Subject: Six-rotor crop-spraying drone, 10 litres

Hello,

We hire out spraying crews for terraces and wet fields where a tractor can't go. We need a battery-powered six-rotor spraying drone with a 10 litre tank (10 kg of liquid), about 200 a year. It should sit in the middle of the market: price matters, but so does a machine that works through the season.

It should empty the tank in 5 minutes or less, cover a strip about 4 m wide, and hover for at least 8 minutes from full. Take-off mass may be 30 kg at most. For gusts we want full thrust of at least twice the take-off weight.

Ready to fly, it may be 2.5 m across. For the pickup it must fold to 1.2 m across or less, by hand and without tools. Battery changes must need no tools either. We already own chargers and 22.2 V, 16 Ah packs, 220 x 90 x 48 mm and 2 kg each; please use those. Our spray tips and cup strainers have the common 15 mm flange.

Crews land on stubble and on slopes. Keep 100 mm clear under the machine between its feet, and let it stand safely on a 15 degree slope. A clumsy landing with a full tank, say three times its weight, must not bend the legs. Nozzles will be knocked by crops and boots; that shouldn't break an arm.

It works at 0 to 40 °C in its own spray mist, with water-based chemicals, and is rinsed with a garden hose each evening. Spilt liquid must stay away from the electrics, and the nozzles mustn't drip once spraying stops.

Regards,
Field operations

---

**What the brief means in newtons and watts**

I size everything at the 30 kg limit, which is 294 N. The mass budget is lower: 16.5 kg dry with packs, 26.5 kg full.

- Hover: 294 / 6 = 49 N a rotor. Twice the weight needs 98 N a rotor, and I choose 108 N.
- Heavy landing: 3 x 294 / 4 = 221 N a leg.
- Spray: 10 litres in 5 minutes is 2 L/min.

**Where 10 litres can go**

The liquid leaves in flight, so it must sit on the centre line. I pass the tank through the body and lay one pack fore and one aft of it, so the balance hardly moves as it empties.

| Choice | Taken | Alternative, and why it loses |
|---|---|---|
| Tank | Through the body | Slung below at the same outlet height: body 200 mm higher, and each foot's offset from its leg top grows from 99 to 138 mm |
| Fold | Sideways, part-way along the arm | Sideways at the root: the arm, 462 mm from root block to rotor, crosses the next arm's root. Downward: the nozzle rods swing in among the legs |
| Propeller | Folding, 710 mm | Rigid: folded rotors stand 399 mm apart, so the propellers would strike each other or stick out past 1.2 m |
| Packs | Two in series, 44.4 V | In parallel: twice the current, four times the loss in the same cable |
| Body | Flat plates and strips | Moulded shell: 200 a year won't repay so large a mould |
| Nozzles | Under the four side rotors | Boom on the landing gear: another folding structure |

**Six rotors that still steer in yaw**

The rotors stand about 750 mm apart, which leaves some 30 mm between the tips of the closest pair. The span is 2.2 m. The arms rise 7° and the motors lean inward with them.

Each motor also leans 4° sideways, alternately. In hover a rotor's reaction torque is 1.6 N m; the lean adds 48 N x sin 4° x 0.75 m = 2.5 N m in the same sense.

| Per rotor | Needed | Given |
|---|---|---|
| Hover at 30 kg | 1.65 N m | 1.8 N m rated |
| Full thrust, 4,200 rpm | 3.5 N m | 3.5 N m peak |
| Shaft power at full thrust | 3.5 x 440 = 1.54 kW | 2 kW motor, 80 A controller |

These torques are estimates with little or nothing to spare, so motor and propeller have to be measured on a stand. Full thrust also takes 4,200 / 110 = 38 V before losses. Whether part-drained packs hold that at 230 A has to be worked out; if not, the motor needs a winding with more rpm per volt.

The motor is a direct-drive outrunner on two 6901 bearings. Slots in the bell draw air up past the controller and through the stator.

**An arm that folds and doesn't rattle**

- Inner tube, 40 x 1 mm: 108 N x 462 mm at the root block's mouth, over 1,165 mm³, is 43 MPa.
- Outer tube, 28 x 1 mm: 108 N x 252 mm at the knuckle's mouth, over 553 mm³, is 49 MPa.

The fold swings 130° about a 6 mm pin at one side. Thrust tries to open the seam's lower edge: 108 N x 302 mm / 43.5 mm = 750 N. A swing bolt there carries a 20 mm knurled nut. About 1 N m by hand gives 1 / (0.2 x 0.005) = 1 kN, so the seam stays shut if the thread is greased; dry stainless steel, nearer 0.3, gives only 0.67 kN. A sprung lock pin snaps in first and remains as a second catch. Another pin holds the folded arm.

Folded, each motor clears the next arm's tube by about 35 mm. With the blades laid back, the whole is about 1.05 m across.

**A dry room between three wet holes**

The arms put 108 N x 504 mm = 54 N m into plates 50 mm apart, or 1.1 kN in each. The top plate is in compression, so it is 2 mm thick; the bottom one is 1.5 mm.

A collar round the tank and a well round each pack carry spills straight out below. Foam seals close them against the top plate. Board, fuse and flight controller sit in the room between, under two sealed hatches. The tank has 4 mm to swell in its collar. Open above, the wells would let spills onto the packs. So their walls stand 8 mm above the top plate, and a lid laps over each, held by two thumb screws. Whether the packs stay cool under it is to be tested.

**Spray that stops when told**

Two pumps each feed two nozzles. At 0.35 MPa, less 0.07 MPa in the check valve, an 015 tip gives about 0.57 L/min. Four give 2.3 L/min and empty the tank in 4.4 minutes. The tank's top stands about 370 mm above the tips, which is 0.004 MPa, so the check valves stay shut. Each nozzle rod hangs from a short stub by a silicone sleeve that bends under a knock.

**Legs for stubble and slopes**

The legs are 20 x 1 mm tubes, splayed 11°. Ignoring the crossbar's help, a heavy landing gives 221 N x 87 mm at the socket's mouth, over 270 mm³: 71 MPa. On one leg it is 882 N and 284 MPa. 6061-T6 yields at about 275, so the legs are 7075-T6, which yields at about 500 and adds only 3 g a leg. The socket's wall then sees 882 N x 95 mm over 690 mm³, or 121 MPa, which 6061-T6 bears.

A post over each socket carries the leg's moment, 882 N x 99 mm = 87 N m, to the top plate. Bored out to save 4 g, it would see 420 MPa; solid, it sees 300, and it too is 7075-T6. The four M4 screws at its foot pull up to 2 kN each, and the one at its top takes 1.7 kN sideways.

The skid's sleeves touch down up to 86 mm beyond the leg, fore or aft. Even if one leg bore that too, unaided by skid and side bar, leg and post would see about 400 MPa and the socket 164, all below yield; the screws' loads would grow by a third.

**Pieces and processes at 200 a year**

| Family | Material | Process, and what it asks |
|---|---|---|
| Plates, hatches | 7075-T6 | Laser: flat outlines |
| Side strips | Phenolic laminate | Routed, with tabs and relieved corners |
| Tubes | 6061-T6 (mast and legs 7075-T6) | Sawn; cross holes drilled in jigs |
| Root blocks, forks, knuckles, pods | 6061-T6 | Milled, from five sides at most |
| Motor bases and bells, sockets, nozzles | 6061-T6 | Turned, then milled where needed |
| Propeller hubs | 7075-T6 | Milled on a carrier |
| Leg posts | 7075-T6 | Turned, drilled and tapped |
| Pins, shafts, bushes | Stainless 420 | Turned and ground |
| Blades, tee halves | PA6-GF30 | Injection moulded: 1,200 blades of each hand and 4,000 tee halves repay moulds |
| Collar, wells and their lids | PA12 | Powder printed: thin walls with flanges, no tooling |
| Tank; necks | HDPE | Rotomoulded; turned and welded on |
| Body seals | Foam | Laser |
| Tank caps; tank rails | PP; acetal | Turned; routed |
| Pump bracket | 5052-H32 | Laser, then bent |

Stators, magnet rings, controllers, bearings, pumps, valves, tips, plugs and electronics are bought.

**Leads and hoses**

Packs feed the board through 8 AWG leads and a 150 A fuse. On the board each arm has a 50 A fuse of its own, above the 38 A that it draws at full thrust; without it, a short in one arm would blow the main fuse and drop the machine. A 12 AWG pair and a signal lead run inside each arm, with loose turns in the inner tube that pay out as it folds. Suction hose is 12 mm, delivery hose 8 mm. Delivery runs up a leg and out under the side arms.

**Building it and living with it**

Motors and arms are built on the bench. Landing gear, electrics and arms go onto the bottom plate, then collar, wells, strips and top plate. Tank, pumps, rods and mast follow; propellers go on last, before the packs are plugged in and their lids closed.

A pack comes out after its lid is unscrewed by hand, its plug is pulled and two straps are opened. Four thumb screws free the tank's rails. The strainer sits in the suction line, behind a shut-off valve: with that closed, it can be cleaned while the tank is full. Inside the tank, a clogged strainer would keep the pumps from emptying it, and chemical would pour on the hands.

**Against the brief**

The model below still lacks two things, and both hold up its release: a main fuse, leads and pack plugs for lasting full thrust, and a contactor.

| Target | Verdict |
|---|---|
| 10 litres, 10 kg | Met: the tank holds about 10.9 litres to the brim |
| Tank empty in 5 min | Met by calculation, 4.4 min |
| 4 m strip | To be tested; nozzle pairs stand about 1.3 m apart and downwash spreads the rest |
| 8 min hover | 710 Wh x 0.8 / 3,100 W = 11 min; to be tested |
| 30 kg take-off | Budget 26.5 kg; a tally of the aluminium pieces suggests up to 28.9 kg, before the contactor and thicker leads. To be weighed |
| Thrust twice the weight | Met by calculation with fresh packs, 2.2 at 30 kg, but for seconds only; missed for longer gusts, and not shown for part-drained packs |
| 2.5 m open, 1.2 m folded | Met, 2.2 m and about 1.05 m |
| Folding and packs without tools | Met; the 1 N m by hand on the knurled nuts is to be tested |
| Your packs, tips and strainers | Met in size; the packs' leads need the sealed plugs, so your chargers may need an adapter |
| 100 mm clear | Met, 117 mm under the pumps |
| 15° slope | Met: even with the centre of mass at propeller height, 680 mm, it tips at about 19° |
| Heavy landing | Legs, sockets and posts pass by calculation, even on one leg; nylon tees and one-legged landings to be tested |
| Knocked nozzles, no drip, spills kept from the electrics, hose rinse | To be tested |
| Chemicals, 0 to 40 °C | To be tested; the aluminium nozzle bodies and the packs under their lids are the pieces to watch |
| Works through the season | Not shown; fatigue of blades and arms, wear of the folds and the pumps' life have to be worked out and run on a stand |
| Mid-market price | Not costed; parts and hours have to be priced before release |

The trade-off I accept: aluminium costs mass. Two others could drop the machine or cut someone:

- Six motors at full thrust draw about 230 A through the 150 A fuse, so full thrust is for seconds only, and a longer gust can blow it. The fuse must be a slow 200 A one: at 230 / 200 = 1.15 times its rating it outlasts a gust, yet it stays below the packs' 15 x 16 = 240 A, if they are 15C. Leads and pack plugs have to be worked out for it.
- The pack plugs are the only hard power cut, and lie under lids amid the propellers, so a safe cut is missing. A contactor switched by radio must be added; its place, leads and drive have to be worked out, and it has to stay closed if the signal fails.

design.py (build123d, millimetres) builds the pieces and their assembly, and ends with product, the parts list, where each made piece names the folder of its shop programs. Its other words: bodies: what moves as one, the first standing still; joins: how the copies of a body hold; joints: a tree, each at 0 in the pose drawn; stops: copies that meet at the end of a range; springs: their two ends; cables: drawn only; order: each copy with the way it comes from, and how far; show: about six seconds of the product at work; carries: the load of its use; yearly: how many are made in a year; spec: the ratings, loads, sizes and flows of such a product; drives: what moves each axis; tools: tool points with their payload; balances: it walks, flies, swims or balances. Part 1 of 4:

FILE: design.py
"""Six-rotor crop sprayer with a 10 litre tank, folding arms and folding propellers."""

import functools
import math

from build123d import *


# ---------------------------------------------------------------- sizes

# Metric threads: pitch, tap drill, clearance hole
METRIC = {2.5: (0.45, 2.05, 2.9), 3: (0.5, 2.5, 3.4), 4: (0.7, 3.3, 4.5), 5: (0.8, 4.2, 5.5), 6: (1, 5, 6.6)}
BOND = 0.1  # play of a bonded, clamped or screwed tube seat
SEAL_T, SEAL_GAP, FOAM_GAP = 1.5, 1.2, 1  # flat seals: free, squeezed in rubber and squeezed in foam
GRIP = 1  # a soft sleeve's bore is this much under its tube
LEAD_IN = 0.5
# Blind threads: depth tapped, depth drilled
ROOT_THREAD, KNOB_THREAD, SHAFT_THREAD, ROD_THREAD, SOCKET_THREAD = (10, 12.5), (7, 8.5), (11, 14), (7.5, 9.5), (9.5, 12)

# Body: two hexagonal plates, with strips standing between them
BODY_Z, PLATE_T, BODY_GAP = 524.5, 1.5, 50
DECK_T = 2  # thrust puts the top plate in compression
FLOOR_Z = BODY_Z + PLATE_T
CEILING_Z = FLOOR_Z + BODY_GAP
DECK_Z = CEILING_Z + DECK_T
BODY_FLAT, BODY_CORNER = 240, 261  # from the centre to a side, and to a cut-off corner
STRIP_AT, STRIP_L, STRIP_T = 237, 206, 2
TAB_W, TAB_PITCH, TAB_SLOT = 20, 70, (22, 2.4)
POST_XY, POST_H = (138, 60), 24
SPACER_XY, RIM_SPACER_X = (62, 200), 231.5  # the odd one steadies the deck's rim beside the power hatch
# Hatches over the flight controller and over the power electrics: middle, opening, rows of screws
HATCH, POWER_HATCH = (-174, (52, 110), (-30, 30)), (185, (74, 168), (-82.5, -27.5, 27.5, 82.5))
HATCH_T, HATCH_LAP, HATCH_CORNER = 1, (10, 5), 10
# A collar round the tank and a well round each pack part the wet from the dry room, and leave a cable duct between them
LINING_WALL, LINING_FLANGE, LINING_FIT = 1.5, 3.5, 0.3
LINING_BED, LINING_LAND = 1, 1  # a land holds the lower flange off the floor, on a bed of elastic polyurethane adhesive
TANK_PLAY = 4  # the full tank swells by 3
WELL, WELL_SIDE, WELL_CORNER = (292, 95), 219, 5  # fingers reach both ends of a pack; WELL_SIDE: from the centre to the corners that follow the strips
# The deck's narrow bridge over each duct is screwed down to lugs of the collar, so that it squeezes its two seals and stays flat
BRIDGE_PITCH, BRIDGE_LUG, BRIDGE_DROP = 70, (12, 8), 3  # a lug's length and width; its insert lies so far under the deck, below the well's flange
INSERT_D, INSERT_L, INSERT_WAY = 4, 6, 4.8  # heat-set insert M3
# The wells' walls rise above the deck and clear the pack plugs. A lid laps over each, held by two thumb screws in lugs inside
LID_RISE, LID_LAP, LID_LUG = 8, 6, (9, 8)  # a lug's width and height
LID_SCREW_X = WELL[0] / 2 + 1 - LID_LUG[0] / 2  # the lug reaches 1 into the wall
# A bead of sealant closes the seams of strips and root blocks, and beds the bridge screws' heads; it isn't drawn

# Arms, numbered anticlockwise from the front one
ARM_AZIMUTHS = [270, 330, 30, 90, 150, 210]
SPRAY_ARMS = [1, 2, 4, 5]
ROOT_R, ROOT_Z, RISE = 280, 553, 7
FOLD_S, POD_S = 178, 480  # along the arm from the root
CANT = 4  # each motor leans sideways, so that its thrust adds to its reaction torque in yaw
INNER_D, OUTER_D, TUBE_WALL = 40, 28, 1
FITTING_D, FITTING_FLATS = 44, 43
CABLE_WAY, CABLE_EDGE = 36, 1  # and the chamfer where the leads leave it
# Cross bolts in arms and legs work as shear pins: their lock nuts are only snug, so the tubes keep their shape
# An arm's tubes are bonded in a jig that lines up their cross holes

# Root block, about the arm's axis
ROOT_W, ROOT_BACK, ROOT_FACE, ROOT_END, ROOT_SEAT = 56, -56, -17, 18, -40
ROOT_SCREW_R, ROOT_SCREW_Y, ROOT_BOLT_X = (234, 255), 23, 4
ROOT_GROOVE = (-10, 17, -24)  # lower and upper wall, end
ROOT_WINDOW = (35, -26)  # width, end

# Fold joint, about the middle of its seam. Open, a lock pin snaps in and a swing bolt draws the seam tight; folded, a stow pin snaps in
FORK_L, FORK_FLANGE, FORK_SEAT, FORK_BOLT_X = 34, 18, -4, -26
EAR_Z, EAR_GAP, LUG_R, PIN_D, PIN_Y = 17, 10, 6.5, 6, 29
NYLON_T = 1.6  # washers of the folds
LUG_Z = EAR_GAP - NYLON_T - 0.1
SLOT_L, SLOT_CORNER = 14, 2  # its end is the stop of the folded arm
FOLD_RANGE = 2 * math.degrees(math.atan(SLOT_L / LUG_R))
KNUCKLE_FLANGE, KNUCKLE_D, KNUCKLE_FLATS, KNUCKLE_CONE, KNUCKLE_L, KNUCKLE_END_D = 18, 38, 37, 36, 50, 31
KNUCKLE_SEAT, KNUCKLE_BOLT_X, KNUCKLE_WAY, KNUCKLE_ROOM = 14, 26, 25, (39, 12)
FORK_RINGS, KNUCKLE_RINGS, RING_GROOVE = (-32.5, -21), (32,), (1.5, 0.6)  # where the grooves between the ribs begin; their width and depth
RAMP = 30  # lifts a sprung pin as the arm swings home
LOCK_X, LOCK_Y, LOCK_D, LOCK_LUG_R, LOCK_FLOOR, LOCK_TOP = -9, -31, 8, 7, -2, 21
LOCK_TIP, LOCK_NOSE, LOCK_ROOF, LOCK_STROKE, LOCK_STEM_HOLE = -7.5, 6, 19, 6, 4.2
TONGUE_Z, TONGUE_TIP, LOCK_EYE = (-9, LOCK_FLOOR - 0.5), -23.5, LOCK_D + 0.2
SWING_X, SWING_Y, SWING_Z, SWING_D, SWING_L, SWING_EYE = -9, -21, -21.5, 5, 35, (12, 6)  # eye bolt DIN 444 M5
SWING_LUG_Y, SWING_LUG_H, SWING_SLOT_L, SWING_SEAT = (-26.5, -9), 13, 15.5, (10.5, 0.8)  # the nut's collar lies in a seat, so the bolt can't slip out
SWING_CORNER = Vector(-SWING_SLOT_L - SWING_X, SWING_Y - SWING_LUG_Y[0])  # the shank meets this edge of the fork's slot
SWING_RANGE = math.degrees(math.atan2(SWING_CORNER.Y, SWING_CORNER.X) - math.asin(SWING_D / 2 / SWING_CORNER.length))
STOW_EYE_XY, STOW_EYE, STOW_D, STOW_BOSS_R, STOW_TOP = (13, 26.5), 5.2, 5, 6, 25
STOW_TIP, STOW_NOSE, STOW_ROOF, STOW_STROKE = LUG_Z - 3, 14, 23, 4
STOW_XY = tuple(Vector(0, PIN_Y) + (Vector(STOW_EYE_XY) - Vector(0, PIN_Y)).rotate(Axis.Z, FOLD_RANGE))[:2]  # over the eye of the folded arm
SPRING_D, SPRING_WIRE, SPRING_COILS, SPRING_FREE = 7.4, 0.6, 6, 20
SPRING_L = LOCK_ROOF - LOCK_NOSE
STOW_COILS, STOW_FREE, STOW_SPRING_L = 4, 13, STOW_ROOF - STOW_NOSE

# Motor pod, about the point where the motor's axis meets the arm's
POD_D, POD_WALL, POD_BOTTOM, POD_TOP = 100, 2.2, -13.5, 14
POD_SCREW_R, POD_BOSS_R = 45, 4
POD_RIBS, POD_RIB = (-7, -2, 3), (1.5, 0.8)  # heights; width and depth of the grooves
NECK_D, NECK_END, NECK_ROOT, POD_SEAT, POD_WAY = 32, -106, -56, -58, 20
KEEL_W, KEEL_Z, LOBE_X, LOBE_Z, LOBE_R = 16, -16.5, (-100, -83), -20.5, 4.5
SLIT_W, SLIT_END = 2.5, -68
POD_PIN_X, POD_PIN_D = -68, 3  # a spring pin through neck and tube sets the motor's lean
COVER_D, COVER_T, COVER_VENT = 102, 1.5, (42, 7, 28)  # radius, width and sweep of the air inlets, which also drain the pod

# Motor
MOTOR_D = 104
BASE_RIM, BASE_STEP, BASE_RECESS, BASE_SEAT, BASE_TOWER = 3.5, 6, 4, 14, 31
BASE_VENT_R, BASE_VENT_D, BASE_ROOM_R, BASE_BOSS_R = 30, 14, 47, 5.5
SHAFT_D, BEARING_D, BEARING_W = 12, 24, 6  # sealed ball bearing 6901
BEARING_SPACER = (SHAFT_D + 0.2, 15.5, BASE_TOWER - BASE_RECESS - 2 * BEARING_W)  # bore, outside, length
STATOR_D, STATOR_BORE, STATOR_H, SLOTS, POLES = 92, 30, 12, 36, 42
RING_D, RING_H, RING_SEAT = 101, 14, -5
BELL_Z = POD_TOP + BASE_TOWER + 1  # the bell's ceiling
BELL_SKIRT, BELL_TOP, BELL_BOSS, BELL_BOSS_D = -27, 1.5, 6, 42
FAN_SLOTS, FAN_R, FAN_W, FAN_FLOOR = 12, 37, 6, -4  # slots in the bell's rim draw air up through pod, base and stator
BEARING_FLOAT = 0.2  # the upper bearing is bonded where the spacer holds it, clear of its shoulder
SHAFT_HEAD_D, SHAFT_END = 16, BASE_RECESS - BASE_TOWER - 0.4
CONTROLLER_D, CONTROLLER_H = 74, 11

# Propeller
PROP_R, PIVOT_R, BLADE_ROOT_R, BLADE_T = 355, 42, 18, 6
HUB_Z = BELL_Z + BELL_BOSS
HUB_D, HUB_END_R, HUB_T, HUB_POST, HUB_TOP, HUB_STOP, HUB_SCREW = 40, 10, 4, 10, 16, 19.5, 11
HUB_BORE = SHAFT_HEAD_D + 0.1
BUSH_D, BUSH_SEAT, EYE_D = 8, 2, 14  # the pivot's bush, and the brass eye that is moulded into the blade
FRICTION_T, FRICTION_GAP, SLIDE_T = 2, 1.7, 0.5  # a rubber washer, free and squeezed, presses two PTFE washers on the blade: 0.14 N m
BLADE_Z = HUB_Z + HUB_POST + FRICTION_GAP + SLIDE_T + BLADE_T / 2
STRAP_Z, STRAP_T = BLADE_Z + BLADE_T / 2 + SLIDE_T, 2
BUSH_Z = HUB_Z + HUB_POST - BUSH_SEAT
BLADE_BUSH = (5.1, BUSH_D - 0.06, round(STRAP_Z - BUSH_Z, 1))  # bore, outside, length
BLADE_EYE = (BUSH_D, EYE_D, BLADE_T)
BLADE_RANGE = math.degrees(math.atan2(HUB_END_R, -HUB_STOP) - math.asin(BLADE_ROOT_R / math.hypot(HUB_STOP, HUB_END_R)))
ROTOR_ANGLES = [120, -8, 68, 0, 103, 150]
# From the pivot, leading edge ahead and above, chord, pitch angle, thickness, squareness of the section
BLADE_ROWS = [(19, BLADE_ROOT_R, 0, 2 * BLADE_ROOT_R, 0, BLADE_T, 1), (32, 18, 1, 39, 8, 5.8, 0.55), (45, 18, 2.5, 49, 17, 5.2, 0.1), (60, 18.5, 3, 63, 19, 4.7, 0), (88, 20, 3, 71, 17, 4.4, 0),
              (125, 20, 2.7, 64, 14, 4, 0), (180, 18, 1.6, 52, 10.5, 3.4, 0), (240, 15, 0, 41, 8, 2.8, 0), (298, 11, -2, 30, 7, 2.2, 0), (PROP_R - PIVOT_R, 2, -3.5, 19, 6.5, 1.8, 0)]
BLADE_EDGE, BLADE_CAMBER = 0.9, 0.04

# Nozzle rods, downward from the middle of the pod's cover. Each hangs from a stub by a silicone sleeve, which bends under a knock
ROD_D, ROD_L, ROD_GRIP = 16, 154, 14
ROD_FITTING_D, ROD_SOCKET_L, ROD_SCREW_Y = 21, 30, 5.5
ROD_SLEEVE_D, ROD_SLEEVE_L = 19, 52
ROD_LAP, ROD_RING_IN = 22, 14  # each tube's end in the sleeve, and its clamp ring from the sleeve's end
STUB_TOP = ROD_GRIP + 2 - ROD_SOCKET_L
STUB_L = STUB_TOP + ROD_SOCKET_L + ROD_LAP
ROD_TOP = ROD_LAP - ROD_SOCKET_L - ROD_SLEEVE_L
ROD_SLOT_Z, ROD_SLOT = -42, (32, 11)  # from the rod's top; the hose goes in here
HOLDER_L, HOLDER_NECK_D, SET_SCREW_IN, SET_SCREW = 23, 13, 5.5, (2.5, 8)
HOLDER_Z = ROD_TOP - ROD_L + ROD_GRIP - HOLDER_L
NOZZLE_NECK, NOZZLE_END, NOZZLE_THREAD, NOZZLE_FLATS = -15, -31, 18, (15, 3.5)  # M18 x 1; across the flats, and their height
STEM_THREAD, STEM_RELIEF, STEM_TOP, BARB_TIP, HOSE_GRIP_D = 10, NOZZLE_NECK + 1.6, -3.4, 9, 8.2  # M10 x 1
VALVE_D, VALVE_L, VALVE_Z = 10, 11, NOZZLE_END + 3  # a 10 mm cartridge check valve stops the drip
NOZZLE_CAP_D, NOZZLE_CAP_TOP, NOZZLE_CAP_END, STRAINER_FLANGE, TIP_FLANGE = 22, -19, -40, 1, 2
STRAINER_Z = NOZZLE_END - SEAL_GAP
NOZZLE_LIP = STRAINER_Z - STRAINER_FLANGE - SEAL_GAP - TIP_FLANGE

# Landing gear
GEAR_D, CROSSBAR_D = 20, 16
LEG_X, LEG_Y, SPLAY = 172, 154, 11
SOCKET_D, SOCKET_L, SOCKET_HEAD_D, SOCKET_HEAD, SOCKET_SEAT, SOCKET_BOLT_Z, SOCKET_SCREW_R = 24, 62, 32, 17, -22, -44, 11
LEG_POST_D, LEG_POST_FOOT = (14, 9), (30, 4)  # carries a leg's moment up to the top plate
SLEEVE_D, SLEEVE_L, SKID_L, PLUG_H = 30, 62, 480, 6
SKID_Z, BAR_Z = SLEEVE_D / 2, 246
SKID_X, BAR_X = (LEG_X + (BODY_Z - z) * math.tan(math.radians(SPLAY)) for z in (SKID_Z, BAR_Z))
BUTT = GEAR_D / 2 + 0.5  # a branch tube ends this far from the axis of the tube that it meets
LEG_L = round((BODY_Z - SKID_Z) / math.cos(math.radians(SPLAY)) + SOCKET_SEAT - BUTT)
TEE_RUN, TEE_BRANCH, TEE_WALL, TEE_SPLIT, TEE_BOSS, TEE_SEAT = 46, 34, 2.5, 0.3, 16, 3.5
PEG_Y, PEG_D, PEG_HOLE = 24, 4, 4.2  # a peg in each half of a tee keeps the branch tube in
SKID_DOWN, BAR_DOWN = ((z - BODY_Z) / math.cos(math.radians(SPLAY)) for z in (SKID_Z, BAR_Z))

# Tank
TANK_X, TANK_Y, TANK_WALL = 122, 78, 3  # half width; half depth
TANK_BOTTOM, TANK_KNEE, TANK_TOP, TANK_SHOULDER = 355, 628, 696, 18
TANK_H = TANK_TOP - TANK_BOTTOM
TANK_CROWN, TANK_CORNER = (900, 2000), 36
TANK_NECK_D, TANK_NECK_L, TANK_PITCH, TANK_RELIEF = 50, 19, 3, 4.5  # M50 x 3
TANK_PAD_D, TANK_HOLE, TANK_FLANGE, TANK_NECK_BORE = 64, 42, (60, 2), 38  # each neck is spin-welded onto a flat
RAIL_Z, RAIL_T, RAIL_IN, RAIL_OUT, RAIL_L = DECK_Z + POST_H, 8, 104, 146, 160
WAIST, RAIL_PLAY, RAIL_HOLE = (TANK_X - 8, TANK_Y + 2), 0.4, 5.5  # wide holes let a rail be set to the tank
CAP_D, CAP_SKIRT, CAP_TOP, CAP_SEAL = 62, 17, 6, 1.7
PORT_THREAD, PORT_PITCH, VENT_STUD, ELBOW_STUD = 12, 1.5, 7, 14  # M12 x 1.5
ELBOW_DROP, ELBOW_REACH = 35, 24
TANK_VALVE_L, SUCTION_STRAINER_L = 34, 44  # each is pushed onto the spigot before it

# Pumps, back to back on a bracket that hangs from the right side bar
CLAMP_Y, CLAMP_W, CLAMP_H, CLAMP_L, CLAMP_SCREW = 48, 10, 14, 36, 13.5
BRACKET_T, BRACKET_BEND_R, SHELF_Z, SHELF_W, SHELF_L, SHELF_CORNER = 2.5, 2.5, 258, 60, 68, 6
BRACKET_X = BAR_X + CLAMP_H
PUMP_Z, PUMP_D, PUMP_FOOT, PUMP_PORT_Z, PUMP_PORT_Y = 117, 46, 39, 80, 39
PUMP_HOLE_Y, PUMP_HOLE_Z = 30, (30, 60)
METER_H, METER_HOLE, METER_PORT = 24, 9, 29  # flow meter
METER_Y = METER_PORT - PUMP_PORT_Y
PORT_D, REDUCER_L, BRANCH_BARB, SIDE_BARB = 10, 18, -30, (-8, 18)  # spigots of pumps and meter, and the fittings on them

# Mast
MAST_X, MAST_D, MAST_TOP, MAST_BASE_H, MAST_SEAT, MAST_SCREW_R = -222, 8, 829, 40, 10, 11
MAST_HEAD_H, MAST_SPIGOT, MAST_WALL, WHIP_Y = 17, 10, 1.5, 30

# Packs and electronics
PACK, PACK_Y, STRAP_X, STRAP_W, STRAP_BAND = (220, 90, 48), 143, 55, 20, 1.2
GAP_Y = (TANK_Y + TANK_PLAY + PACK_Y - WELL[1] / 2) / 2  # the duct between collar and well
PAD = (28, 86, 2)
INLET_XY, INLET_H, INLET_SCREW = (128, -13), 24, 9  # from the middle of a pack, alike in both wells, so that either pack's keyed plug fits either socket
FEED_Z, FEED_D, FEED_HOLE, FEED_X = FLOOR_Z + 18, 6.5, 10, 7.5  # a socket's two leads leave the well through grommets
VOLTS = 44.4
BOARD, BOARD_CORNER, BOARD_X, BOARD_Z, BOARD_HOLE = (76, 90, 1.6), 4, POWER_HATCH[0], FLOOR_Z + 6, (33, 40)
FUSE_XY, FUSE, FUSE_SCREW = (BOARD_X, -69), (64, 24, 26), 22
OUTLET_PITCH, OUTLET_Y, OUTLET_H, OUTLET_PIN = 22, 29, 12, 3.6  # XT60 sockets, pins 7.2 apart
OUTLET_XY = [(i * OUTLET_PITCH, j * OUTLET_Y) for i, j in ((0, -1), (-1, -1), (-1, 1), (0, 1), (1, 1), (1, -1))]  # by arm
FEED_PAD, AUX_PAD = (-24, 9), (11, 14)
ARM_FUSE, ARM_FUSE_OUT = (10, 8, 5), 10  # between its socket and the board's edge
DRIVER_XY, DRIVER, DRIVER_HOLE = (BOARD_X, 66), (56, 36, 24), 33
PILOT_X, PILOT = -176, (56, 42, 16)
MODULE_XY, MODULE = (PILOT_X, -42), (40, 28, 10)
RADIO_XY, LAMP_XY, GROMMET_XY, HOSE_TEE_Y = (-214, 64), (-186, 58), (168, 112), 202

# Hoses and their ties
HOSE_D, SUCTION_D, TEE_EYE = 8, 12, 13
HANGER_S, TIE_S, LEG_TIES = 133, 318, (-72, -225)

UP, DOWN = (Align.CENTER, Align.CENTER, Align.MIN), (Align.CENTER, Align.CENTER, Align.MAX)
CORNERS = [(1, 1), (-1, 1), (-1, -1), (1, -1)]
SIDES = (1, -1)


# ---------------------------------------------------------------- helpers

def facing(origin, z_dir):
    """A place whose z points along z_dir."""
    return Plane(origin, x_dir=(0, 0, 1) if abs(z_dir[0]) > 0.9 else (1, 0, 0), z_dir=z_dir).location


def polar(r, degrees):
    return r * math.cos(math.radians(degrees)), r * math.sin(math.radians(degrees))


def half_section(points):
    """The face that is revolved about Z, from (radius, z) corners."""
    return Face(Wire.make_polygon([(r, 0, z) for r, z in points]))


def drilled(d, depth):
    """A blind hole from z = 0 downward, ending in the drill's point."""
    return Solid.revolve(half_section([(0, 0), (d / 2, 0), (d / 2, -depth), (0, -depth - 0.3 * d)]), 360, Axis.Z)


def tapped(m, depth, drill_depth):
    """A blind thread from z = 0 downward."""
    core = METRIC[m][1] / 2
    return Solid.revolve(half_section([(0, 0), (m / 2, 0), (m / 2, -depth), (core, -depth), (core, -drill_depth), (0, -drill_depth - 0.6 * core)]), 360, Axis.Z)


def along_x(d, x0, x1, end_d=None):
    """A cylinder or cone on the X axis."""
    plane = Plane.YZ.offset(x0)
    return Solid.make_cylinder(d / 2, x1 - x0, plane) if end_d is None else Solid.make_cone(d / 2, end_d / 2, x1 - x0, plane)


def across(d, x, z=0, reach=60):
    """A through hole along Y."""
    return Solid.make_cylinder(d / 2, 2 * reach, Plane((x, -reach, z), z_dir=(0, 1, 0)))


def near(vertices, points, within=0.6):
    return [v for v in vertices if any(math.hypot(v.X - x, v.Y - y) < within for x, y in points)]


def turned(profile):
    with BuildPart() as piece:
        revolve(half_section(profile), Axis.Z)
    return piece.part


def tube(d, wall, length):
    with BuildPart() as piece:
        with BuildSketch():
            Circle(d / 2)
            Circle(d / 2 - wall, mode=Mode.SUBTRACT)
        extrude(amount=length)
    return piece.part


# ---------------------------------------------------------------- body

def tank_plan(inset=0, half_x=TANK_X, half_y=TANK_Y):
    """The tank's outline from above: four crowned sides and round corners."""
    with BuildSketch() as plan:
        Rectangle(4 * TANK_X, 4 * TANK_Y)
        for side in SIDES:
            with Locations((side * (half_x - TANK_CROWN[0]), 0)):
                Circle(TANK_CROWN[0] - inset, mode=Mode.INTERSECT)
            with Locations((0, side * (half_y - TANK_CROWN[1]))):
                Circle(TANK_CROWN[1] - inset, mode=Mode.INTERSECT)
        fillet([v for v in plan.vertices() if min(abs(v.X), abs(v.Y)) > 1], TANK_CORNER - inset)
    return plan.sketch


ROOT_SCREWS = [tuple(Vector(r, side * ROOT_SCREW_Y).rotate(Axis.Z, az))[:2] for az in ARM_AZIMUTHS for r in ROOT_SCREW_R for side in SIDES]
POSTS = [(i * POST_XY[0], j * POST_XY[1]) for i, j in CORNERS]
SPACERS = [(i * SPACER_XY[0], j * SPACER_XY[1]) for i, j in CORNERS] + [(RIM_SPACER_X, 0)]
BRIDGE_SCREWS = [(i * BRIDGE_PITCH, side * GAP_Y) for side in SIDES for i in (-1, 0, 1)]
LID_SCREWS = [(i * LID_SCREW_X, j * PACK_Y) for j in SIDES for i in SIDES]
LEG_POSTS = [(i * LEG_X, j * LEG_Y) for i, j in CORNERS]
LEG_SCREWS = [(u + x, v + y) for u, v in LEG_POSTS for x, y in (polar(SOCKET_SCREW_R, 90 * k) for k in range(4))]
MAST_SCREWS = [(MAST_X + x, y) for x, y in (polar(MAST_SCREW_R, 45 + 90 * k) for k in range(4))]
BOARD_SCREWS = [(BOARD_X + i * BOARD_HOLE[0], j * BOARD_HOLE[1]) for i, j in CORNERS]
INLET_SCREWS = [(INLET_XY[0], j * PACK_Y + INLET_XY[1] + side * INLET_SCREW) for j in SIDES for side in SIDES]
DRIVER_SCREWS = [(DRIVER_XY[0] + side * DRIVER_HOLE, DRIVER_XY[1]) for side in SIDES]
HOSE_TEE_SCREWS = [(0, side * HOSE_TEE_Y) for side in SIDES]
FUSE_SCREWS = [(FUSE_XY[0] + side * FUSE_SCREW, FUSE_XY[1]) for side in SIDES]


def hatch_screws(x, opening, rows):
    return [(x + side * (opening[0] + HATCH_LAP[0]) / 2, y) for side in SIDES for y in rows]


HATCH_SCREWS = hatch_screws(*HATCH) + hatch_screws(*POWER_HATCH)
# Hole diameter: places
TOP_HOLES = {4.5: ROOT_SCREWS + POSTS + SPACERS + LEG_POSTS, 4.2: HATCH_SCREWS, 3.4: MAST_SCREWS + BRIDGE_SCREWS, MAST_SPIGOT + 0.3: [(MAST_X, 0)]}
BOTTOM_HOLES = {4.5: ROOT_SCREWS + POSTS + SPACERS + LEG_SCREWS, 3.4: BOARD_SCREWS + INLET_SCREWS + FUSE_SCREWS + DRIVER_SCREWS + HOSE_TEE_SCREWS, 6.6: [(MAST_X, WHIP_Y), LAMP_XY], 15: [GROMMET_XY]}


def collar_plan(grow):
    return tank_plan(-TANK_PLAY - grow)


def well_plan(grow):
    """The room in the rear well, from above."""
    with BuildSketch() as plan:
        with Locations((0, PACK_Y)):
            Rectangle(WELL[0] + 2 * grow, WELL[1] + 2 * grow)
        RegularPolygon(WELL_SIDE + grow, 6, major_radius=False, rotation=30, mode=Mode.INTERSECT)
        fillet(plan.vertices(), WELL_CORNER + grow)
    return plan.sketch


def plate_outline(holes):
    with BuildSketch() as plate:
        RegularPolygon(BODY_FLAT, 6, major_radius=False, rotation=30)
        RegularPolygon(BODY_CORNER, 6, major_radius=False, mode=Mode.INTERSECT)
        fillet(plate.vertices(), 6)
        add(collar_plan(LINING_WALL + LINING_FIT), mode=Mode.SUBTRACT)
        with PolarLocations(STRIP_AT, 6):
            with GridLocations(0, TAB_PITCH, 1, 3):
                SlotOverall(*TAB_SLOT, rotation=90, mode=Mode.SUBTRACT)
        for d, places in holes.items():
            with Locations(*places):
                Circle(d / 2, mode=Mode.SUBTRACT)
    return plate.sketch


def make_top_plate():
    bay = well_plan(LINING_WALL + LINING_FIT)  # a pack comes straight up through it, with its leads and plug
    with BuildPart() as plate:
        with BuildSketch():
            add(plate_outline(TOP_HOLES))
            add([bay, bay.mirror(Plane.XZ)], mode=Mode.SUBTRACT)
            for x, opening, _ in (HATCH, POWER_HATCH):
                with Locations((x, 0)):
                    RectangleRounded(*opening, HATCH_CORNER, mode=Mode.SUBTRACT)
        extrude(amount=DECK_T)
    return plate.part


def hatch_sheet(hatch, thickness, seal=False):
    """A hatch or its seal, notched for what stands on the deck."""
    x, opening, _ = hatch
    with BuildPart() as sheet:
        with BuildSketch():
            RectangleRounded(*(size + 2 * lap for size, lap in zip(opening, HATCH_LAP)), 5)
            if seal:
                RectangleRounded(*opening, HATCH_CORNER, mode=Mode.SUBTRACT)
            for d, places in ((METRIC[3][2], hatch_screws(*hatch)), (12, POSTS + SPACERS), (33, [(MAST_X, 0)])):
                with Locations(*[(u - x, v) for u, v in places]):
                    Circle(d / 2, mode=Mode.SUBTRACT)
        extrude(amount=thickness)
    return sheet.part


def make_hatch():
    return hatch_sheet(HATCH, HATCH_T)


def make_power_hatch():
    return hatch_sheet(POWER_HATCH, HATCH_T)


def make_hatch_seal():
    return hatch_sheet(HATCH, SEAL_T, seal=True)


def make_power_hatch_seal():
    return hatch_sheet(POWER_HATCH, SEAL_T, seal=True)


def band(plan, inner, outer, z, height):
    """A wall along a plan, between two of its offsets."""
    with BuildPart() as wall:
        with BuildSketch(Plane.XY.offset(z)):
            add(plan(outer))
            add(plan(inner), mode=Mode.SUBTRACT)
        extrude(amount=height)
    return wall.part


def lining(plan, bottom, rise=0):
    """A wall that rises through the deck and covers its edge. One flange is bedded on the floor at z = 0, the other carries a seal."""
    with BuildPart() as wall:
        add(band(plan, 0, LINING_WALL, bottom, BODY_GAP + DECK_T + rise - bottom))
        add(band(plan, 0, LINING_WALL + LINING_LAND, 0, LINING_BED))
        add([band(plan, 0, LINING_WALL + LINING_FLANGE, z, LINING_WALL) for z in (LINING_BED, BODY_GAP - FOAM_GAP - LINING_WALL)])
    return wall.part


def make_tank_collar():
    """Each lug has two pads that rise between the seals; the deck seats on them."""
    length, width = BRIDGE_LUG
    pad = 2 * (GAP_Y - TANK_Y - TANK_PLAY - LINING_WALL - LINING_FLANGE - LINING_FIT)
    with BuildPart() as collar:
        for wide, height in ((width, -INSERT_L), (pad, BRIDGE_DROP - FOAM_GAP)):
            with BuildSketch(Plane.XY.offset(BODY_GAP - BRIDGE_DROP)):
                with GridLocations(BRIDGE_PITCH, 0, 3, 1):
                    Rectangle(length, 2 * GAP_Y + wide)
                add(collar_plan(LINING_WALL / 2), mode=Mode.SUBTRACT)
            extrude(amount=height)
        add(lining(collar_plan, -PLATE_T))
        with Locations(*[(x, y, BODY_GAP) for x, y in BRIDGE_SCREWS]):
            Box(length, pad, FOAM_GAP, align=DOWN)
            Box(INSERT_WAY, INSERT_WAY, BRIDGE_DROP, align=DOWN, mode=Mode.SUBTRACT)
            Hole(INSERT_D / 2, BRIDGE_DROP + INSERT_L)
    return collar.part


def make_rear_well():
    """It drains through the air windows in its floor."""
    with BuildPart() as well:
        add(lining(well_plan, 0, LID_RISE))
        with Locations(*[(side * LID_SCREW_X, PACK_Y, BODY_GAP + DECK_T + LID_RISE) for side in SIDES]):
            Box(LID_LUG[0], LID_LUG[0], LID_LUG[1], align=DOWN)
            Hole(INSERT_D / 2, LID_LUG[1])
        with Locations(*[facing((INLET_XY[0] + side * FEED_X, PACK_Y - WELL[1] / 2, FEED_Z - FLOOR_Z), (0, 1, 0)) for side in SIDES]):
            Cylinder(FEED_HOLE / 2, 4 * LINING_WALL, mode=Mode.SUBTRACT)
    return well.part


def make_front_well():
    return mirror(make_rear_well(), Plane.XZ)


def make_well_lid():
    """Rests on the well's wall at z = 0; its rim laps over the outside."""
    inside = LINING_WALL + LINING_FIT
    with BuildPart() as lid:
        with BuildSketch():
            add(well_plan(inside + LINING_WALL))
            with Locations(*LID_SCREWS[:2]):
                Circle(METRIC[3][2] / 2, mode=Mode.SUBTRACT)
        extrude(amount=LINING_WALL)
        add(band(well_plan, inside, inside + LINING_WALL, -LID_LAP, LID_LAP))
    return lid.part


def make_collar_seal():
    return band(collar_plan, LINING_WALL + LINING_FIT, LINING_WALL + LINING_FLANGE, 0, SEAL_T)


def make_well_seal():
    return band(well_plan, LINING_WALL + LINING_FIT, LINING_WALL + LINING_FLANGE, 0, SEAL_T)


def make_bottom_plate():
    with BuildPart() as plate:
        with BuildSketch():
            add(plate_outline(BOTTOM_HOLES))
            with GridLocations(2 * STRAP_X, 2 * PACK_Y, 2, 2):  # slots for the straps
                with GridLocations(0, PACK[1] + TAB_SLOT[1], 1, 2):
                    SlotCenterToCenter(STRAP_W, TAB_SLOT[1], mode=Mode.SUBTRACT)
            with GridLocations(0, 2 * PACK_Y, 1, 2):  # air for the packs
                RectangleRounded(2 * STRAP_X - STRAP_W - 10, PACK[1] - 20, 12, mode=Mode.SUBTRACT)
                with GridLocations(PACK[0] - 52, 0, 2, 1):
                    RectangleRounded(28, PACK[1] - 20, 12, mode=Mode.SUBTRACT)
        extrude(amount=PLATE_T)
    return plate.part


def make_side_strip():
    with BuildPart() as strip:
        with BuildSketch():
            Rectangle(STRIP_L, BODY_GAP)
            with GridLocations(TAB_PITCH, 0, 3, 1):
                Rectangle(TAB_W, BODY_GAP + 2 * PLATE_T)
            with GridLocations(TAB_PITCH, BODY_GAP, 3, 2):  # reliefs, so that the shoulders seat
                with GridLocations(TAB_W + 3, 0, 2, 1):
                    Circle(1.5, mode=Mode.SUBTRACT)
        extrude(amount=STRIP_T)
    return strip.part


# ---------------------------------------------------------------- arms

LEVEL = Rot(0, RISE, 0) * Pos(-ROOT_R, 0, -ROOT_Z)  # the body's frame, seen from a root block


def fitting_section(d=FITTING_D, flats=FITTING_FLATS):
    """Round, with two flats for a cross bolt."""
    with BuildSketch() as section:
        Circle(d / 2)
        Rectangle(flats, d, mode=Mode.INTERSECT)
    return section.sketch


def tube_seat(d, mouth, shoulder):
    """A bore on the X axis with a lead-in at its mouth."""
    way = math.copysign(LEAD_IN, shoulder - mouth)
    return Solid.revolve(Face(Wire.make_polygon([(mouth, 0), (mouth, d / 2 + LEAD_IN), (mouth + way, d / 2), (shoulder, d / 2), (shoulder, 0)])), 360, Axis.X)


def make_root_block():
    low, high, end = ROOT_GROOVE
    with BuildPart() as block:
        with Locations(((ROOT_BACK + ROOT_FACE) / 2, 0, 0)):
            Box(ROOT_FACE - ROOT_BACK, ROOT_W, 2 * BODY_GAP)
        with Locations(LEVEL * Pos(ROOT_R, 0, FLOOR_Z)):
            Box(200, 200, BODY_GAP, align=UP, mode=Mode.INTERSECT)
        with BuildSketch(Plane.YZ.offset(ROOT_FACE)):
            add(fitting_section())
        extrude(amount=ROOT_END - ROOT_FACE)
        with BuildSketch(Plane.YZ.offset(ROOT_BACK)) as grooves:
            with Locations((0, (low + high) / 2)):
                Rectangle(2 * ROOT_W, high - low)
            Circle(FITTING_D / 2 + 0.5, mode=Mode.SUBTRACT)
            fillet([v for v in grooves.vertices() if abs(v.X) < ROOT_W / 2], 5.5)
        extrude(amount=end - ROOT_BACK, mode=Mode.SUBTRACT)
        with BuildSketch(Plane.YZ.offset(ROOT_BACK)):
            Rectangle(ROOT_WINDOW[0], 2 * BODY_GAP)
        extrude(amount=ROOT_WINDOW[1] - ROOT_BACK, mode=Mode.SUBTRACT)
        add([tube_seat(INNER_D + BOND, ROOT_END, ROOT_SEAT), along_x(CABLE_WAY, ROOT_BACK, ROOT_SEAT), across(METRIC[4][2], ROOT_BOLT_X)], mode=Mode.SUBTRACT)
        with Locations(*[LEVEL * facing((r, side * ROOT_SCREW_Y, z), (0, 0, way)) for r in ROOT_SCREW_R for side in SIDES for z, way in ((CEILING_Z, 1), (FLOOR_Z, -1))]):
            add(tapped(4, *ROOT_THREAD), mode=Mode.SUBTRACT)
    return block.part


INNER_L = FOLD_S + FORK_SEAT - ROOT_SEAT
INNER_HOLES = (ROOT_BOLT_X - ROOT_SEAT, FOLD_S + FORK_BOLT_X - ROOT_SEAT)
OUTER_L = POD_S + POD_SEAT - FOLD_S - KNUCKLE_SEAT
OUTER_HOLE, OUTER_PIN = KNUCKLE_BOLT_X - KNUCKLE_SEAT, OUTER_L + POD_PIN_X - POD_SEAT


def make_inner_tube():
    with BuildPart() as piece:
        add(along_x(INNER_D, 0, INNER_L))
        add([along_x(INNER_D - 2 * TUBE_WALL, 0, INNER_L), *(across(METRIC[4][2], x) for x in INNER_HOLES)], mode=Mode.SUBTRACT)
    return piece.part


def pinned_tube(hand):
    """The pin's hole is turned against the bolt's by the motor's lean."""
    with BuildPart() as piece:
        add(along_x(OUTER_D, 0, OUTER_L))
        add([along_x(OUTER_D - 2 * TUBE_WALL, 0, OUTER_L), across(METRIC[4][2], OUTER_HOLE)], mode=Mode.SUBTRACT)
        add(across(POD_PIN_D, OUTER_PIN), rotation=(hand * CANT, 0, 0), mode=Mode.SUBTRACT)
    return piece.part


def make_outer_tube():
    return pinned_tube(1)


def make_outer_tube_cw():
    return pinned_tube(-1)


def lugged_section(hinge_z, lock_z, swing_top, radius):
    """The fitting's section with the hinge lug on one side, and the lugs of lock pin and swing bolt on the other."""
    (outer, inner), bottom = SWING_LUG_Y, SWING_Z - SWING_LUG_H / 2
    with BuildSketch() as section:
        Circle(FITTING_D / 2)
        Rectangle(PIN_Y + LUG_R, 2 * hinge_z, align=(Align.MIN, Align.CENTER))
        with Locations((0, lock_z[0])):
            Rectangle(LOCK_LUG_R - LOCK_Y, lock_z[1] - lock_z[0], align=(Align.MAX, Align.MIN))
        with Locations((inner, bottom)):
            Rectangle(inner - outer, swing_top - bottom, align=(Align.MAX, Align.MIN))
        roots = [v for v in section.vertices() if abs(math.hypot(v.X, v.Y) - FITTING_D / 2) < 0.01 and abs(v.Y) > 0.01]
        fillet(roots + near(section.vertices(), [(outer, lock_z[0])]), radius)
        fillet(near(section.vertices(), [(y, bottom) for y in SWING_LUG_Y]), 1)
    return section.sketch


def swing_slot(width, end):
    """Open to the outside; end is the middle of its round end."""
    with BuildSketch() as slot:
        SlotCenterPoint((SWING_LUG_Y[0], SWING_Z), (end, SWING_Z), width)
    return slot.sketch


FORK_SLOT, KNUCKLE_SLOT = (SWING_EYE[1] + 0.4, SWING_Y + SWING_EYE[0] / 2), (METRIC[5][2], SWING_Y + (SWING_D - METRIC[5][2]) / 2)


def ring_grooves(d, places):
    width, depth = RING_GROOVE
    return [along_x(d + 1, x, x + width) - along_x(d - 2 * depth, x, x + width) for x in places]


def cable_edge(d, x):
    """The chamfer of a cable way whose mouth looks along +x."""
    return along_x(d, x - CABLE_EDGE, x, d + 2 * CABLE_EDGE)


def make_fold_fork():
    with BuildPart() as fork:
        with BuildSketch(Plane.YZ):
            add(lugged_section(EAR_Z, (LOCK_FLOOR, LOCK_TOP), SWING_Z + SWING_LUG_H / 2, 3.2))
        extrude(amount=-FORK_FLANGE)
        fillet([e for e in fork.edges().filter_by(Axis.Z) if e.center().Y < LOCK_Y], 6)
        with BuildSketch(Plane.YZ.offset(-FORK_FLANGE)):
            add(fitting_section())
        extrude(amount=FORK_FLANGE - FORK_L)
        add(ring_grooves(FITTING_D, FORK_RINGS), mode=Mode.SUBTRACT)
        with Locations((0, PIN_Y, 0)):
            Cylinder(LUG_R, 2 * EAR_Z)
        with BuildSketch(Plane.XY.offset(EAR_GAP)):  # the upper ear reaches out to the stow pin
            Polygon((0, PIN_Y), Vector(0, PIN_Y) + polar(LUG_R, 30), Vector(STOW_XY) + polar(STOW_BOSS_R, 30), Vector(STOW_XY) + polar(STOW_BOSS_R, 140),
                    (-FORK_FLANGE, PIN_Y + LUG_R), (-FORK_FLANGE, PIN_Y), align=None)
        extrude(amount=EAR_Z - EAR_GAP)
        with Locations((*STOW_XY, EAR_GAP)):
            Cylinder(STOW_BOSS_R, STOW_TOP - EAR_GAP, align=UP)
        with BuildSketch(Plane.XZ.offset(-FITTING_D / 2)) as slot:
            Rectangle(2 * SLOT_L, 2 * EAR_GAP)
            fillet(slot.vertices(), SLOT_CORNER)
        extrude(amount=-20, mode=Mode.SUBTRACT)
        add([tube_seat(INNER_D + BOND, -FORK_L, FORK_SEAT), along_x(CABLE_WAY, FORK_SEAT, 0), cable_edge(CABLE_WAY, 0), across(METRIC[4][2], FORK_BOLT_X)], mode=Mode.SUBTRACT)
        with Locations((0, PIN_Y, 0)):
            Cylinder(PIN_D / 2, 2 * EAR_Z, mode=Mode.SUBTRACT)
        for place, floor, roof in (((LOCK_X, LOCK_Y), LOCK_FLOOR, LOCK_ROOF), (STOW_XY, EAR_GAP, STOW_ROOF)):
            with Locations((*place, roof)):
                Cylinder(LOCK_D / 2, roof - floor, align=DOWN, mode=Mode.SUBTRACT)
                Cylinder(LOCK_STEM_HOLE / 2, roof, align=UP, mode=Mode.SUBTRACT)
        with BuildSketch(Plane.YZ):
            add(swing_slot(*FORK_SLOT))
        extrude(amount=-SWING_SLOT_L, mode=Mode.SUBTRACT)
        with Locations(facing((SWING_X, SWING_Y, SWING_Z - SWING_LUG_H / 2), (0, 0, -1))):
            add(drilled(SWING_D, SWING_LUG_H + 1), mode=Mode.SUBTRACT)
    return fork.part


def ramp(edge, top, low, way):
    """The corner that a ramp takes off: it begins at height low on the edge and rises, the given way, to the top."""
    return [(edge, top), (edge, low), (edge + way * (top - low) / math.tan(math.radians(RAMP)), top)]


LOCK_RAMP, STOW_RAMP = ramp(TONGUE_TIP, TONGUE_Z[1], LOCK_TIP - 0.3, 1), ramp(PIN_Y + LUG_R, LUG_Z, STOW_TIP - 0.3, -1)


def make_fold_knuckle():
    with BuildPart() as knuckle:
        with BuildSketch(Plane.YZ):
            add(lugged_section(LUG_Z, TONGUE_Z, TONGUE_Z[0], 5.2))
        extrude(amount=KNUCKLE_FLANGE)
        with BuildSketch(Plane.YZ.offset(KNUCKLE_FLANGE)):
            add(fitting_section(KNUCKLE_D, KNUCKLE_FLATS))
        extrude(amount=KNUCKLE_CONE - KNUCKLE_FLANGE)
        add(ring_grooves(KNUCKLE_D, KNUCKLE_RINGS), mode=Mode.SUBTRACT)
        add(along_x(KNUCKLE_FLATS, KNUCKLE_CONE, KNUCKLE_L, KNUCKLE_END_D))
        with Locations((0, PIN_Y, 0)):
            Cylinder(LUG_R, 2 * LUG_Z)
        with BuildSketch(Plane.XZ.offset(-LOCK_Y)):  # tongue
            Polygon((0, TONGUE_Z[0]), (0, TONGUE_Z[1]), *LOCK_RAMP[:0:-1], (TONGUE_TIP, TONGUE_Z[0]), align=None)
        extrude(amount=LOCK_LUG_R, both=True)
        with BuildSketch(Plane.YZ.offset(LUG_R)):
            Polygon(*STOW_RAMP, align=None)
        extrude(amount=KNUCKLE_FLANGE, dir=(1, 0, 0), mode=Mode.SUBTRACT)
        add([tube_seat(OUTER_D + BOND, KNUCKLE_L, KNUCKLE_SEAT), along_x(KNUCKLE_WAY, 0, KNUCKLE_SEAT), along_x(KNUCKLE_ROOM[0], 0, KNUCKLE_ROOM[1]), across(METRIC[4][2], KNUCKLE_BOLT_X),
             along_x(KNUCKLE_WAY + 2 * CABLE_EDGE, KNUCKLE_ROOM[1], KNUCKLE_ROOM[1] + CABLE_EDGE, KNUCKLE_WAY)], mode=Mode.SUBTRACT)
        for place, d in (((0, PIN_Y), PIN_D), (STOW_EYE_XY, STOW_EYE)):
            with Locations(place):
                Cylinder(d / 2, 2 * EAR_Z, mode=Mode.SUBTRACT)
        with Locations((LOCK_X, LOCK_Y, 0)):
            Cylinder(LOCK_EYE / 2, 2 * EAR_Z, mode=Mode.SUBTRACT)
        with BuildSketch(Plane.YZ):
            add(swing_slot(*KNUCKLE_SLOT))
        extrude(amount=KNUCKLE_FLANGE, mode=Mode.SUBTRACT)
        with Locations(facing((KNUCKLE_FLANGE, SWING_Y, SWING_Z), (1, 0, 0))):
            Cylinder(SWING_SEAT[0] / 2, SWING_SEAT[1], align=DOWN, mode=Mode.SUBTRACT)
    return knuckle.part


# The fold pin hangs by its head at z = 0; its groove takes an E-clip DIN 6799 size 5
PIN_R, PIN_GROOVE = PIN_D / 2 - 0.02, -2 * EAR_Z - 0.2
FOLD_PIN = [(0, 2.5), (4.5, 2.5), (5, 2), (5, 0), (PIN_R, 0), (PIN_R, PIN_GROOVE), (2.5, PIN_GROOVE), (2.5, PIN_GROOVE - 0.8), (PIN_R, PIN_GROOVE - 0.8), (PIN_R, -36.5), (PIN_R - LEAD_IN, -37), (0, -37)]
NOSE_R = LOCK_D / 2 - 0.03


def plunger(top, guide_top, nose):
    """M4 stem, and the spring's guide, whose shoulder ends the stroke."""
    return [(0, top + 6), (1.5, top + 6), (2, top + 5.5), (2, guide_top), (2.8, guide_top), (2.8, nose), (NOSE_R, nose)]


LOCK_PIN = [*plunger(LOCK_TOP, LOCK_ROOF - LOCK_STROKE, LOCK_NOSE), (NOSE_R, LOCK_TIP + 0.8), (NOSE_R - 0.8, LOCK_TIP), (0, LOCK_TIP)]
STOW_PIN = [*plunger(STOW_TOP, STOW_ROOF - STOW_STROKE, STOW_NOSE), (NOSE_R, LUG_Z + 0.7), (STOW_D / 2, LUG_Z + 0.7), (STOW_D / 2, STOW_TIP + 0.5), (STOW_D / 2 - 0.5, STOW_TIP), (0, STOW_TIP)]
LOCK_KNOB = [(0, 0), (3.5, 0), (3.5, 4), (6, 6.5), (6, 10), (5, 11), (0, 11)]


def make_fold_pin():
    return turned(FOLD_PIN)


def make_lock_pin():
    return turned(LOCK_PIN)


def make_stow_pin():
    return turned(STOW_PIN)


def make_lock_knob():
    with BuildPart() as knob:
        revolve(half_section(LOCK_KNOB), Axis.Z)
        with Locations(facing((0, 0, 0), (0, 0, -1))):
            add(tapped(4, *KNOB_THREAD), mode=Mode.SUBTRACT)
    return knob.part


def make_lock_spring():
    return tube(SPRING_D, SPRING_WIRE, SPRING_L)


def make_stow_spring():
    return tube(SPRING_D, SPRING_WIRE, STOW_SPRING_L)


def make_swing_bolt():
    with BuildPart() as bolt:
        add(along_x(SWING_D, 0, SWING_L))
        Cylinder(SWING_EYE[0] / 2, SWING_EYE[1])
        Hole(SWING_D / 2 + 0.025)
    return bolt.part


def make_swing_nut():
    """Flat knurled nut. Tight by hand it draws with 1 kN, more than full thrust asks, so the seam never opens."""
    return turned([(2.5, 0), (5, 0), (5, 1), (9.6, 1), (10, 1.4), (10, 4.6), (9.6, 5), (2.5, 5)])


POD_SCREWS = [polar(POD_SCREW_R, 30 + 60 * k) for k in range(6)]
RIB_SWEEP, RIB_CUTTER = 132, 20  # each way from the pod's nose


def pod_outline():
    with BuildSketch() as outline:
        Circle(POD_D / 2)
        Rectangle(-NECK_ROOT, NECK_D, align=(Align.MAX, Align.CENTER))
        fillet([v for v in outline.vertices() if NECK_ROOT + 1 < v.X < 0], 10)
    return outline.sketch


def pod_room(radius=POD_D / 2 - POD_WALL, boss=POD_BOSS_R):
    """A round room that leaves a boss at each of the pod's screws."""
    with BuildSketch() as room:
        Circle(radius)
        with Locations(*POD_SCREWS):
            Circle(boss, mode=Mode.SUBTRACT)
        fillet([v for v in room.vertices() if abs(v.Y) > 1 and math.hypot(v.X, v.Y) > radius - 0.01], 5.2)
    return room.sketch


def keel_profile():
    """From the side: the two lobes of the pinch screws, under the neck."""
    bottom = LOBE_Z - LOBE_R
    with BuildSketch() as profile:
        Polygon((NECK_END, NECK_D), (NECK_END, bottom), (LOBE_X[1] + LOBE_R, bottom), (LOBE_X[1] + 14, KEEL_Z), (NECK_ROOT, KEEL_Z), (NECK_ROOT, NECK_D), align=None)
        with Locations((sum(LOBE_X) / 2, bottom - 2)):
            Circle(5.5, mode=Mode.SUBTRACT)
        fillet(near(profile.vertices(), [(NECK_END, bottom), (LOBE_X[1] + LOBE_R, bottom)]), 4)
        fillet(near(profile.vertices(), [(LOBE_X[1] + 14, KEEL_Z)]), 6)
    return profile.sketch


def make_motor_pod():
    with BuildPart() as pod:
        with BuildSketch(Plane.YZ.offset(NECK_END)) as neck:
            Circle(NECK_D / 2)
            Rectangle(KEEL_W, LOBE_R - LOBE_Z, align=(Align.CENTER, Align.MAX))
            fillet([v for v in neck.vertices() if LOBE_Z < v.Y < -1], 7.2)
        extrude(amount=NECK_ROOT - NECK_END)
        with BuildSketch(Plane.XZ):
            add(keel_profile())
        extrude(amount=NECK_D, both=True, mode=Mode.INTERSECT)
        with BuildSketch(Plane.XY.offset(POD_BOTTOM)):
            add(pod_outline())
            add(pod_room(), mode=Mode.SUBTRACT)
            with Locations(*POD_SCREWS):
                Circle(METRIC[3][2] / 2, mode=Mode.SUBTRACT)
        extrude(amount=POD_TOP - POD_BOTTOM)
        with BuildSketch(*[Plane.XY.offset(z) for z in POD_RIBS]):
            with BuildLine(mode=Mode.PRIVATE):
                path = CenterArc((0, 0), POD_D / 2 - POD_RIB[1] + RIB_CUTTER / 2, -RIB_SWEEP, 2 * RIB_SWEEP)
            SlotArc(path, RIB_CUTTER)
        extrude(amount=POD_RIB[0], mode=Mode.SUBTRACT)
        add([tube_seat(OUTER_D + BOND, NECK_END, POD_SEAT), along_x(POD_WAY, POD_SEAT, -POD_SCREW_R), across(POD_PIN_D, POD_PIN_X)], mode=Mode.SUBTRACT)
        with BuildSketch(Plane.XY.offset(-OUTER_D / 2 + 1)):
            SlotCenterPoint((NECK_END, 0), (SLIT_END, 0), SLIT_W)
        extrude(amount=-NECK_D, mode=Mode.SUBTRACT)
        with Locations(*[facing((x, 0, LOBE_Z), (0, 1, 0)) for x in LOBE_X]):
            Cylinder(METRIC[3][2] / 2, KEEL_W, align=UP, mode=Mode.SUBTRACT)
            Cylinder(3 / 2, KEEL_W, align=DOWN, mode=Mode.SUBTRACT)
    return pod.part


def make_pod_cover():
    with BuildPart() as cover:
        with BuildSketch():
            Circle(COVER_D / 2)
            with Locations(*POD_SCREWS, *[(0, side * ROD_SCREW_Y) for side in SIDES]):
                Circle(METRIC[3][2] / 2, mode=Mode.SUBTRACT)
            radius, width, sweep = COVER_VENT
            with BuildLine(mode=Mode.PRIVATE):
                path = CenterArc((0, 0), radius, -sweep / 2, sweep)
            with PolarLocations(0, 6):
                SlotArc(path, width, mode=Mode.SUBTRACT)
        extrude(amount=COVER_T)
    return cover.part

# ---------------------------------------------------------------- motors and propellers

SEAT_R, TOWER_R, SPIGOT_R = BEARING_D / 2 + 0.01, STATOR_BORE / 2 - 0.02, POD_SCREW_R - POD_BOSS_R - 0.1
BASE_TOP = [(TOWER_R - LEAD_IN, BASE_TOWER), (TOWER_R, BASE_TOWER - LEAD_IN), (TOWER_R, BASE_SEAT), (17, BASE_SEAT), (17, BASE_STEP), (49, BASE_STEP), (49, BASE_RIM), (MOTOR_D / 2 - 0.5, BASE_RIM), (MOTOR_D / 2, BASE_RIM - 0.5), (MOTOR_D / 2, 0)]
BASE_UNDER = [(SPIGOT_R, 0), (SPIGOT_R, -1), (38, -1), (38, BASE_RECESS)]
BASE_BORE = [(SEAT_R + 0.3, BASE_RECESS), (SEAT_R, BASE_RECESS + 0.3), (SEAT_R, BASE_RECESS + BEARING_W), (11, BASE_RECESS + BEARING_W),
             (11, BASE_TOWER - BEARING_W - BEARING_FLOAT), (SEAT_R, BASE_TOWER - BEARING_W - BEARING_FLOAT), (SEAT_R, BASE_TOWER - 0.3), (SEAT_R + 0.3, BASE_TOWER)]
BASE_VENTS = [polar(BASE_VENT_R, 60 * k) for k in range(6)]


def make_motor_base():
    with BuildPart() as base:
        revolve(half_section(BASE_TOP + BASE_UNDER + BASE_BORE), Axis.Z)
        with BuildSketch(Plane.XY.offset(BASE_RECESS)):
            add(pod_room(BASE_ROOM_R, BASE_BOSS_R))
        extrude(amount=-BASE_STEP, mode=Mode.SUBTRACT)
        with Locations(*POD_SCREWS):
            Hole(3 / 2)
        with Locations(*BASE_VENTS):  # the phase leads pass through one
            Hole(BASE_VENT_D / 2)
    return base.part


RING_R = RING_D / 2 + 0.03
BELL_OUTSIDE = [(BELL_BOSS_D / 2, BELL_BOSS), (BELL_BOSS_D / 2 + 4, BELL_TOP), (MOTOR_D / 2 - 2, BELL_TOP), (MOTOR_D / 2, BELL_TOP - 2), (MOTOR_D / 2, BELL_SKIRT)]
BELL_INSIDE = [(RING_R + 0.3, BELL_SKIRT), (RING_R, BELL_SKIRT + 0.3), (RING_R, RING_SEAT), (49, RING_SEAT), (49, 0), (SHAFT_D / 2, 0), (SHAFT_D / 2, BELL_BOSS - 0.4), (SHAFT_D / 2 + 0.4, BELL_BOSS)]
HUB_SCREWS = [(i * HUB_SCREW, j * HUB_SCREW) for i, j in CORNERS]


def make_motor_bell():
    """With its shaft and magnets in, it is balanced to G6.3 by epoxy under the ceiling."""
    with BuildPart() as bell:
        revolve(half_section(BELL_OUTSIDE + BELL_INSIDE), Axis.Z)
        with BuildSketch(Plane.XY.offset(FAN_FLOOR)):
            with PolarLocations(MOTOR_D / 2, FAN_SLOTS):
                SlotCenterToCenter(MOTOR_D - 2 * FAN_R, FAN_W)
        extrude(amount=BELL_TOP - FAN_FLOOR, mode=Mode.SUBTRACT)
        with Locations(*HUB_SCREWS):
            Hole(3 / 2)
    return bell.part


JOURNAL_R, PRESS_R = SHAFT_D / 2 + 0.002, SHAFT_D / 2 + 0.02  # the journal is k5
SHAFT = [(0, BELL_BOSS + 2), (SHAFT_HEAD_D / 2 - LEAD_IN, BELL_BOSS + 2), (SHAFT_HEAD_D / 2, BELL_BOSS + 2 - LEAD_IN), (SHAFT_HEAD_D / 2, BELL_BOSS), (PRESS_R, BELL_BOSS), (PRESS_R, 0),
         (JOURNAL_R, 0), (JOURNAL_R, SHAFT_END + LEAD_IN), (JOURNAL_R - LEAD_IN, SHAFT_END), (0, SHAFT_END)]


def make_motor_shaft():
    with BuildPart() as shaft:
        revolve(half_section(SHAFT), Axis.Z)
        with Locations(facing((0, 0, SHAFT_END), (0, 0, -1))):
            add(tapped(5, *SHAFT_THREAD), mode=Mode.SUBTRACT)
    return shaft.part


def make_bearing_spacer():
    """Takes the end screw's pull between the inner rings, so that the balls don't."""
    return make_washer(*BEARING_SPACER)


def make_stator():
    with BuildPart() as stator:
        with BuildSketch():
            Circle(31)
            Circle(27, mode=Mode.SUBTRACT)
            Circle(18)
            with PolarLocations(22.5, 6, start_angle=30):
                Rectangle(11, 4)
            with PolarLocations(37.5, SLOTS):
                Rectangle(15, 2.6)
            with PolarLocations(STATOR_D / 2 - 0.9, SLOTS):
                Rectangle(1.6, 6)
            Circle(STATOR_BORE / 2, mode=Mode.SUBTRACT)
        extrude(amount=STATOR_H)
        with Locations((0, 0, STATOR_H / 2)):
            with PolarLocations(37.8, SLOTS):  # coils
                Box(11.6, 5.2, STATOR_H + 7)
    return stator.part


def make_magnet_ring():
    with BuildPart() as ring:
        with BuildSketch():
            Circle(RING_D / 2)
            Circle(RING_D / 2 - 2, mode=Mode.SUBTRACT)
            with PolarLocations(STATOR_D / 2 + 1.7, POLES):
                Rectangle(2.2, 5.6)
        extrude(amount=RING_H)
    return ring.part


def make_motor_controller():
    with BuildPart() as unit:
        Cylinder(CONTROLLER_D / 2, CONTROLLER_H, align=UP)
        Hole(11)
        with Locations(*[facing((-4, side * 23, CONTROLLER_H + 4), (1, 0, 0)) for side in SIDES]):  # link capacitors
            Cylinder(5, 26)
    return unit.part
